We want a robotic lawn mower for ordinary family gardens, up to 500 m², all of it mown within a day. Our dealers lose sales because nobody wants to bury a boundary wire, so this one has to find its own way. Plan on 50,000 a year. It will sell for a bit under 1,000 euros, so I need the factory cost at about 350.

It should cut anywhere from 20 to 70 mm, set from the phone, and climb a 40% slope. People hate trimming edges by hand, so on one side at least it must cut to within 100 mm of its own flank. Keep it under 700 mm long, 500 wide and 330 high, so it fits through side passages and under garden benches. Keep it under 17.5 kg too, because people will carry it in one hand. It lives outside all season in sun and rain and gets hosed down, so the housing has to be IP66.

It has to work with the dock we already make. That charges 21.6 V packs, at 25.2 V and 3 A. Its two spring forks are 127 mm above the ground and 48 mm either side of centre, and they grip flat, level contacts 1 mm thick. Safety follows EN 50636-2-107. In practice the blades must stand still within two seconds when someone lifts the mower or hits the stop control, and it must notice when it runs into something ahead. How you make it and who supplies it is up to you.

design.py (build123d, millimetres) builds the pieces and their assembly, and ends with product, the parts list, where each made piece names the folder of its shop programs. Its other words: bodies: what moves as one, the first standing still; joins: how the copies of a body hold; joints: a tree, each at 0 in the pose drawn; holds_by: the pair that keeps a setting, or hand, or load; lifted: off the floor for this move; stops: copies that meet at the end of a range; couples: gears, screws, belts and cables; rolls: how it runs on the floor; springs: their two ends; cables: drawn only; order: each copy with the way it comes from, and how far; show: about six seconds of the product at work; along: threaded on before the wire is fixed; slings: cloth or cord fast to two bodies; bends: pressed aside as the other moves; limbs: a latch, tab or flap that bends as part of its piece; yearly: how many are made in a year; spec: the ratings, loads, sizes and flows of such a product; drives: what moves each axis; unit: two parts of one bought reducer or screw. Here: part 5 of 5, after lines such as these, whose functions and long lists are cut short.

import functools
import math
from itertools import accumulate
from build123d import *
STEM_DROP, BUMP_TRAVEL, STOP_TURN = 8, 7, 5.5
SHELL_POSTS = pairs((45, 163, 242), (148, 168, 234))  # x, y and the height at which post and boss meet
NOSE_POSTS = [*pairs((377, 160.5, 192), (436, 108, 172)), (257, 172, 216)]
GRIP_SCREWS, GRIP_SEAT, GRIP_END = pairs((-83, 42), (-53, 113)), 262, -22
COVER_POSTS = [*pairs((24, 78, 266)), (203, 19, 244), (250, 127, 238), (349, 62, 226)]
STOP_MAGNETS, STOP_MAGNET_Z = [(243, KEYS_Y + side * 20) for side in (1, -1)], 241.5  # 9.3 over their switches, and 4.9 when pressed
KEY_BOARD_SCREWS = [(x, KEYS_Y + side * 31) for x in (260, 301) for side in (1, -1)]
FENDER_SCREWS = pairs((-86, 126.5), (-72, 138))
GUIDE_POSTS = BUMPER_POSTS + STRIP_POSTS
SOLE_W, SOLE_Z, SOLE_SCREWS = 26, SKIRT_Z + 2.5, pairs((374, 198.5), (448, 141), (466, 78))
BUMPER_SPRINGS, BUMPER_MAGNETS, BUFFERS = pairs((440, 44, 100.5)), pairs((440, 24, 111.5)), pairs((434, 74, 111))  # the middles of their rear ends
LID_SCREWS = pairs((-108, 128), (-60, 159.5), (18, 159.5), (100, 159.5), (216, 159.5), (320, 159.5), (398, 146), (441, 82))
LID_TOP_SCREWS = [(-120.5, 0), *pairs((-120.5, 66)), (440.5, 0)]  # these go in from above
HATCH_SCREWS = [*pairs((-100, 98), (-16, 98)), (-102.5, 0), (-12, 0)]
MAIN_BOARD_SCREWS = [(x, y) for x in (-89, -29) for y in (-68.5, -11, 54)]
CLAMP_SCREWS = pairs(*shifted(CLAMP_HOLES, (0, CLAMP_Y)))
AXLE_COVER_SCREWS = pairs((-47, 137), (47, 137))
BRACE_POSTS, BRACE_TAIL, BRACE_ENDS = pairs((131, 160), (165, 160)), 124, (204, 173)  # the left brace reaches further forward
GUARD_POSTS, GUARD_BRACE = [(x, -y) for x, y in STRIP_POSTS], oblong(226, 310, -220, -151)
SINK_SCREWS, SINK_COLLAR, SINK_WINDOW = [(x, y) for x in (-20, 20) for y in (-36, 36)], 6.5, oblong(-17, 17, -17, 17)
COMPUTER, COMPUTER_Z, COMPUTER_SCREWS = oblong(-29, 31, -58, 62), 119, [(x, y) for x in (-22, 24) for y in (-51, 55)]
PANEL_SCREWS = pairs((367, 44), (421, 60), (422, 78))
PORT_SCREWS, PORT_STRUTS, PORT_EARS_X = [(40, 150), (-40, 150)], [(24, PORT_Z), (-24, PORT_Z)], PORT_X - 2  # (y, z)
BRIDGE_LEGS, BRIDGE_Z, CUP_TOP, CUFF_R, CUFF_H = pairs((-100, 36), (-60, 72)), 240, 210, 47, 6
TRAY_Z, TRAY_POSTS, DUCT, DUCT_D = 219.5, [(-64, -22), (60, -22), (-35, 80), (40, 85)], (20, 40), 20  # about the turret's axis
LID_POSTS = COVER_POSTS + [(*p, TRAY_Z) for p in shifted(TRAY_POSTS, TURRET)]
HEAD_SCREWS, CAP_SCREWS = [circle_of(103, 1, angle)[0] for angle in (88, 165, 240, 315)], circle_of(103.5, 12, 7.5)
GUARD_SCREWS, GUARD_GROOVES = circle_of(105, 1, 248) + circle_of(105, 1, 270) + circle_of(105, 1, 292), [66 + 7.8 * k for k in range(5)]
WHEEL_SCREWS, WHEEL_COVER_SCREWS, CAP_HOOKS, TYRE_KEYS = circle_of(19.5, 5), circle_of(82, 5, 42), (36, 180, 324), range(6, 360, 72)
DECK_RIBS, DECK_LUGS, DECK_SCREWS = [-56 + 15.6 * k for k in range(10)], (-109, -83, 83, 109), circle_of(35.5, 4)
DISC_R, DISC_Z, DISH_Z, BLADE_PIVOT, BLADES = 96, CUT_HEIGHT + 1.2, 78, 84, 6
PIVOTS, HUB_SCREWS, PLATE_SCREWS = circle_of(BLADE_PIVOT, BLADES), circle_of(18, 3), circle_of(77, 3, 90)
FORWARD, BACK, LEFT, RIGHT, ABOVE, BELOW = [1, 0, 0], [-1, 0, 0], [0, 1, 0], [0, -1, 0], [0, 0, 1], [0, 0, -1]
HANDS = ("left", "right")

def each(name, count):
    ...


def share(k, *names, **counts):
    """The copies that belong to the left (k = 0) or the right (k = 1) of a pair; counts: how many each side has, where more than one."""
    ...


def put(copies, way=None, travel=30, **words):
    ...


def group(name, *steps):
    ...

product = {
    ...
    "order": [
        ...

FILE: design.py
        group("disc", put("Cutting disc-1"), put(each("Blade insert", BLADES) + each("Plate insert", PLATE_SCREWS), BELOW), put(each("Blade", BLADES), BELOW), put(each("Blade screw", BLADES), BELOW)),
        group("port", put("Charging port-1"), put(each("Charging contact", 2), FORWARD, 45)),
        group("panel", put("Nose panel-1"), put(each("Bumper spring", BUMPER_SPRINGS), ABOVE)),
        group("computer", put("Computer board-1"), put("Computing module-1", BELOW)),
        group("battery", put("Battery-1"), put("Battery pad-1", ABOVE)),
        group("bumper", put("Bumper-1"), put(each("Bumper magnet", BUMPER_MAGNETS), ABOVE), put(each("Bumper buffer", BUFFERS), BACK)),

        group("shell", put("Top shell-1"), put("Handle grip-1", BELOW, 70), put(each("Grip screw", GRIP_SCREWS), BELOW, 45)),
        group("stop button", put("Stop button-1"), put(each("Stop magnet", STOP_MAGNETS), BELOW)),
        group("cap", put("Turret cap-1"), put(["Display-1", "LED ring-1"], ABOVE), put("Display lens-1", ABOVE), put("Light ring-1", ABOVE)),
        group("bezel", put("Sensor bezel-1"), put(["LiDAR window-1", "Camera window-1"], FORWARD), put("Sound membrane-1", BACK)),
        group("head", put("Turret head-1"), put(["Mobile antenna-1", "Wi-Fi antenna-1"], path=[[0, -5, 0], [0, 0, -60]]), put(each("Rain pin", 2), ABOVE), put("Cap seal-1", ABOVE), put("@cap", ABOVE), put(each("Cap screw", CAP_SCREWS), BELOW, 70), put("@bezel", FORWARD)),
        group("turret", put("Sensor tray-1"), put(["LiDAR-1", "LiDAR lens-1", *each("LiDAR side lens", 2)], ABOVE, 45), put(["Camera-1", "Camera lens-1"], ABOVE, 45), put(["Antenna-1", "Speaker-1"], ABOVE),
              put(each("Sensor screw", 4) + each("Antenna screw", 2), ABOVE, 40), put(["Tray seal-1", *each("Head O-ring", HEAD_SCREWS)], ABOVE, 45), put("@head", ABOVE, 60), put(each("Head screw", HEAD_SCREWS), BELOW)),
        group("lid", put("Chassis lid-1"), put("Key board-1", BELOW, 75), put(each("Key board screw", KEY_BOARD_SCREWS), BELOW), put(["Vent-1", "Duct gasket-1", "Keypad-1", "Stop spring-1", *each("Post O-ring", LID_POSTS)], ABOVE),
              put("@stop button", ABOVE, 40), put("Turret column-1", ABOVE, 190), put(each("Column screw", 2), ABOVE, 50), put("Top cover-1", ABOVE, 80), put(each("Cover screw", COVER_POSTS), BELOW, 80),
              put("@turret", ABOVE, 80), put(each("Tray screw", TRAY_POSTS), BELOW)),
        put("Chassis tub-1"), put("Grommet-1", FORWARD), put("Grommet-2", BELOW, 55), put("@port", FORWARD, 40), put(each("Port screw", PORT_SCREWS), FORWARD),
        put("Sink gasket-1", BELOW), put("Heat sink-1", BELOW), put(each("Sink screw", SINK_SCREWS), ABOVE), put("Thermal pad-1", ABOVE), put("@computer", ABOVE, 60), put(each("Computer screw", COMPUTER_SCREWS), ABOVE),
        put(["Main board-1", *each("Hall board", 2)], ABOVE, 60), put(each("Bump board", 2), path=[[0, 0, 3], [-14, 0, 0], [0, 0, 60]]),
        put(each("Main board screw", MAIN_BOARD_SCREWS) + each("Hall screw", 4), ABOVE),
        put(["Screw bush-1", *each("Guide rod", 2)], ABOVE), put("@carrier", ABOVE, 190), put("Cable tie-1", in_place="tied"), put("@bridge", ABOVE, 115), put(each("Bridge screw", BRIDGE_LEGS), ABOVE, 120),
        put("Screw gear-1", ABOVE),
        put("@left motor", LEFT, 70), put("@right motor", RIGHT, 70), put(each("Clamp screw", CLAMP_SCREWS), BELOW, 45),
        put("Lid seal-1", ABOVE), put("@lid", ABOVE, 200), put(each("Lid screw", LID_SCREWS), BELOW), put(each("Lid top screw", LID_TOP_SCREWS), ABOVE),
        put("@shell", ABOVE, 240), put(each("Shell screw", SHELL_POSTS), BELOW, 100), put("Nose cover-1", ABOVE, 200), put(each("Nose screw", NOSE_POSTS), BELOW, 75),
        put(["@left stem", "@right stem"], BELOW, 55), put(each("Socket screw", 6), BELOW, 22),
        put(["@left caster wheel", "@right caster wheel"], LEFT, 45), put(each("Caster washer", 2), LEFT, 15), put(each("Caster screw", 2), LEFT, 15),
        put("@bumper", BELOW, 55), put("Side strip-1", BELOW, 50), put("Strip screw-1", BELOW), put(each("Bumper washer", GUIDE_POSTS), BELOW), put(each("Bumper screw", GUIDE_POSTS), BELOW),
        put("@panel", BELOW, 45), put(each("Panel screw", PANEL_SCREWS), BELOW), put("Bumper sole-1", BELOW), put(each("Sole screw", SOLE_SCREWS), BELOW),
        put(["Left brace-1", "Right brace-1"], BELOW, 50), put("Guard brace-1", path=[[0, 0, -6], [0, 19, 0], [0, 0, -50]]), put(each("Brace screw", BRACE_POSTS + GUARD_POSTS), BELOW),
        put("Side guard-1", BELOW, 65), put(each("Guard screw", GUARD_SCREWS), BELOW),
        put("Deck-1", BELOW, 50), put(each("Deck screw", DECK_SCREWS), BELOW), put("@disc", BELOW), put(each("Disc screw", HUB_SCREWS), BELOW),
        put("Anti-clogging plate-1", BELOW), put(each("Plate screw", PLATE_SCREWS), BELOW),
        put(each("Axle cover", 2), BELOW, 70), put(each("Axle cover screw", AXLE_COVER_SCREWS), BELOW),
        put("Rear cover-1", BACK, 150), put(each("Rear screw", FENDER_SCREWS), BELOW),
        *[step for k, out in enumerate((LEFT, RIGHT)) for step in (put(f"@{HANDS[k]} tread", out, 55), put(share(k, Wheel_screw=len(WHEEL_SCREWS)), out), put(share(k, "Hub cap"), out))],
        put("@battery", BELOW, 55), put("Battery plug-1", path=[[0, 6.5, 0], [0, 0, -30]]), put("Hatch gasket-1", BELOW), put("Battery hatch-1", BELOW), put(each("Hatch screw", HATCH_SCREWS), BELOW),
    ],
    "show": [
        {"move": {"height": -40}, "seconds": 1.2},
        {"move": {"disc": 2160, "roll": 450}, "seconds": 2.6, "steady": True},
        {"move": {"bumper": BUMP_TRAVEL, "disc": 2340}, "seconds": 0.3},
        {"move": {"bumper": 0, "disc": 3240, "roll": 250, "left stem.turn": 180, "right stem.turn": 180}, "seconds": 1.3},
        {"move": {"height": 0, "stop": STOP_TURN}, "seconds": 1},
    ],
    "spec": {"size": [624, 445, 295], "grams": 15650, "volts": 21.6, "ip": 66, "loads": [{"on": "Handle grip-1", "newtons": 155, "way": ABOVE}]},
}
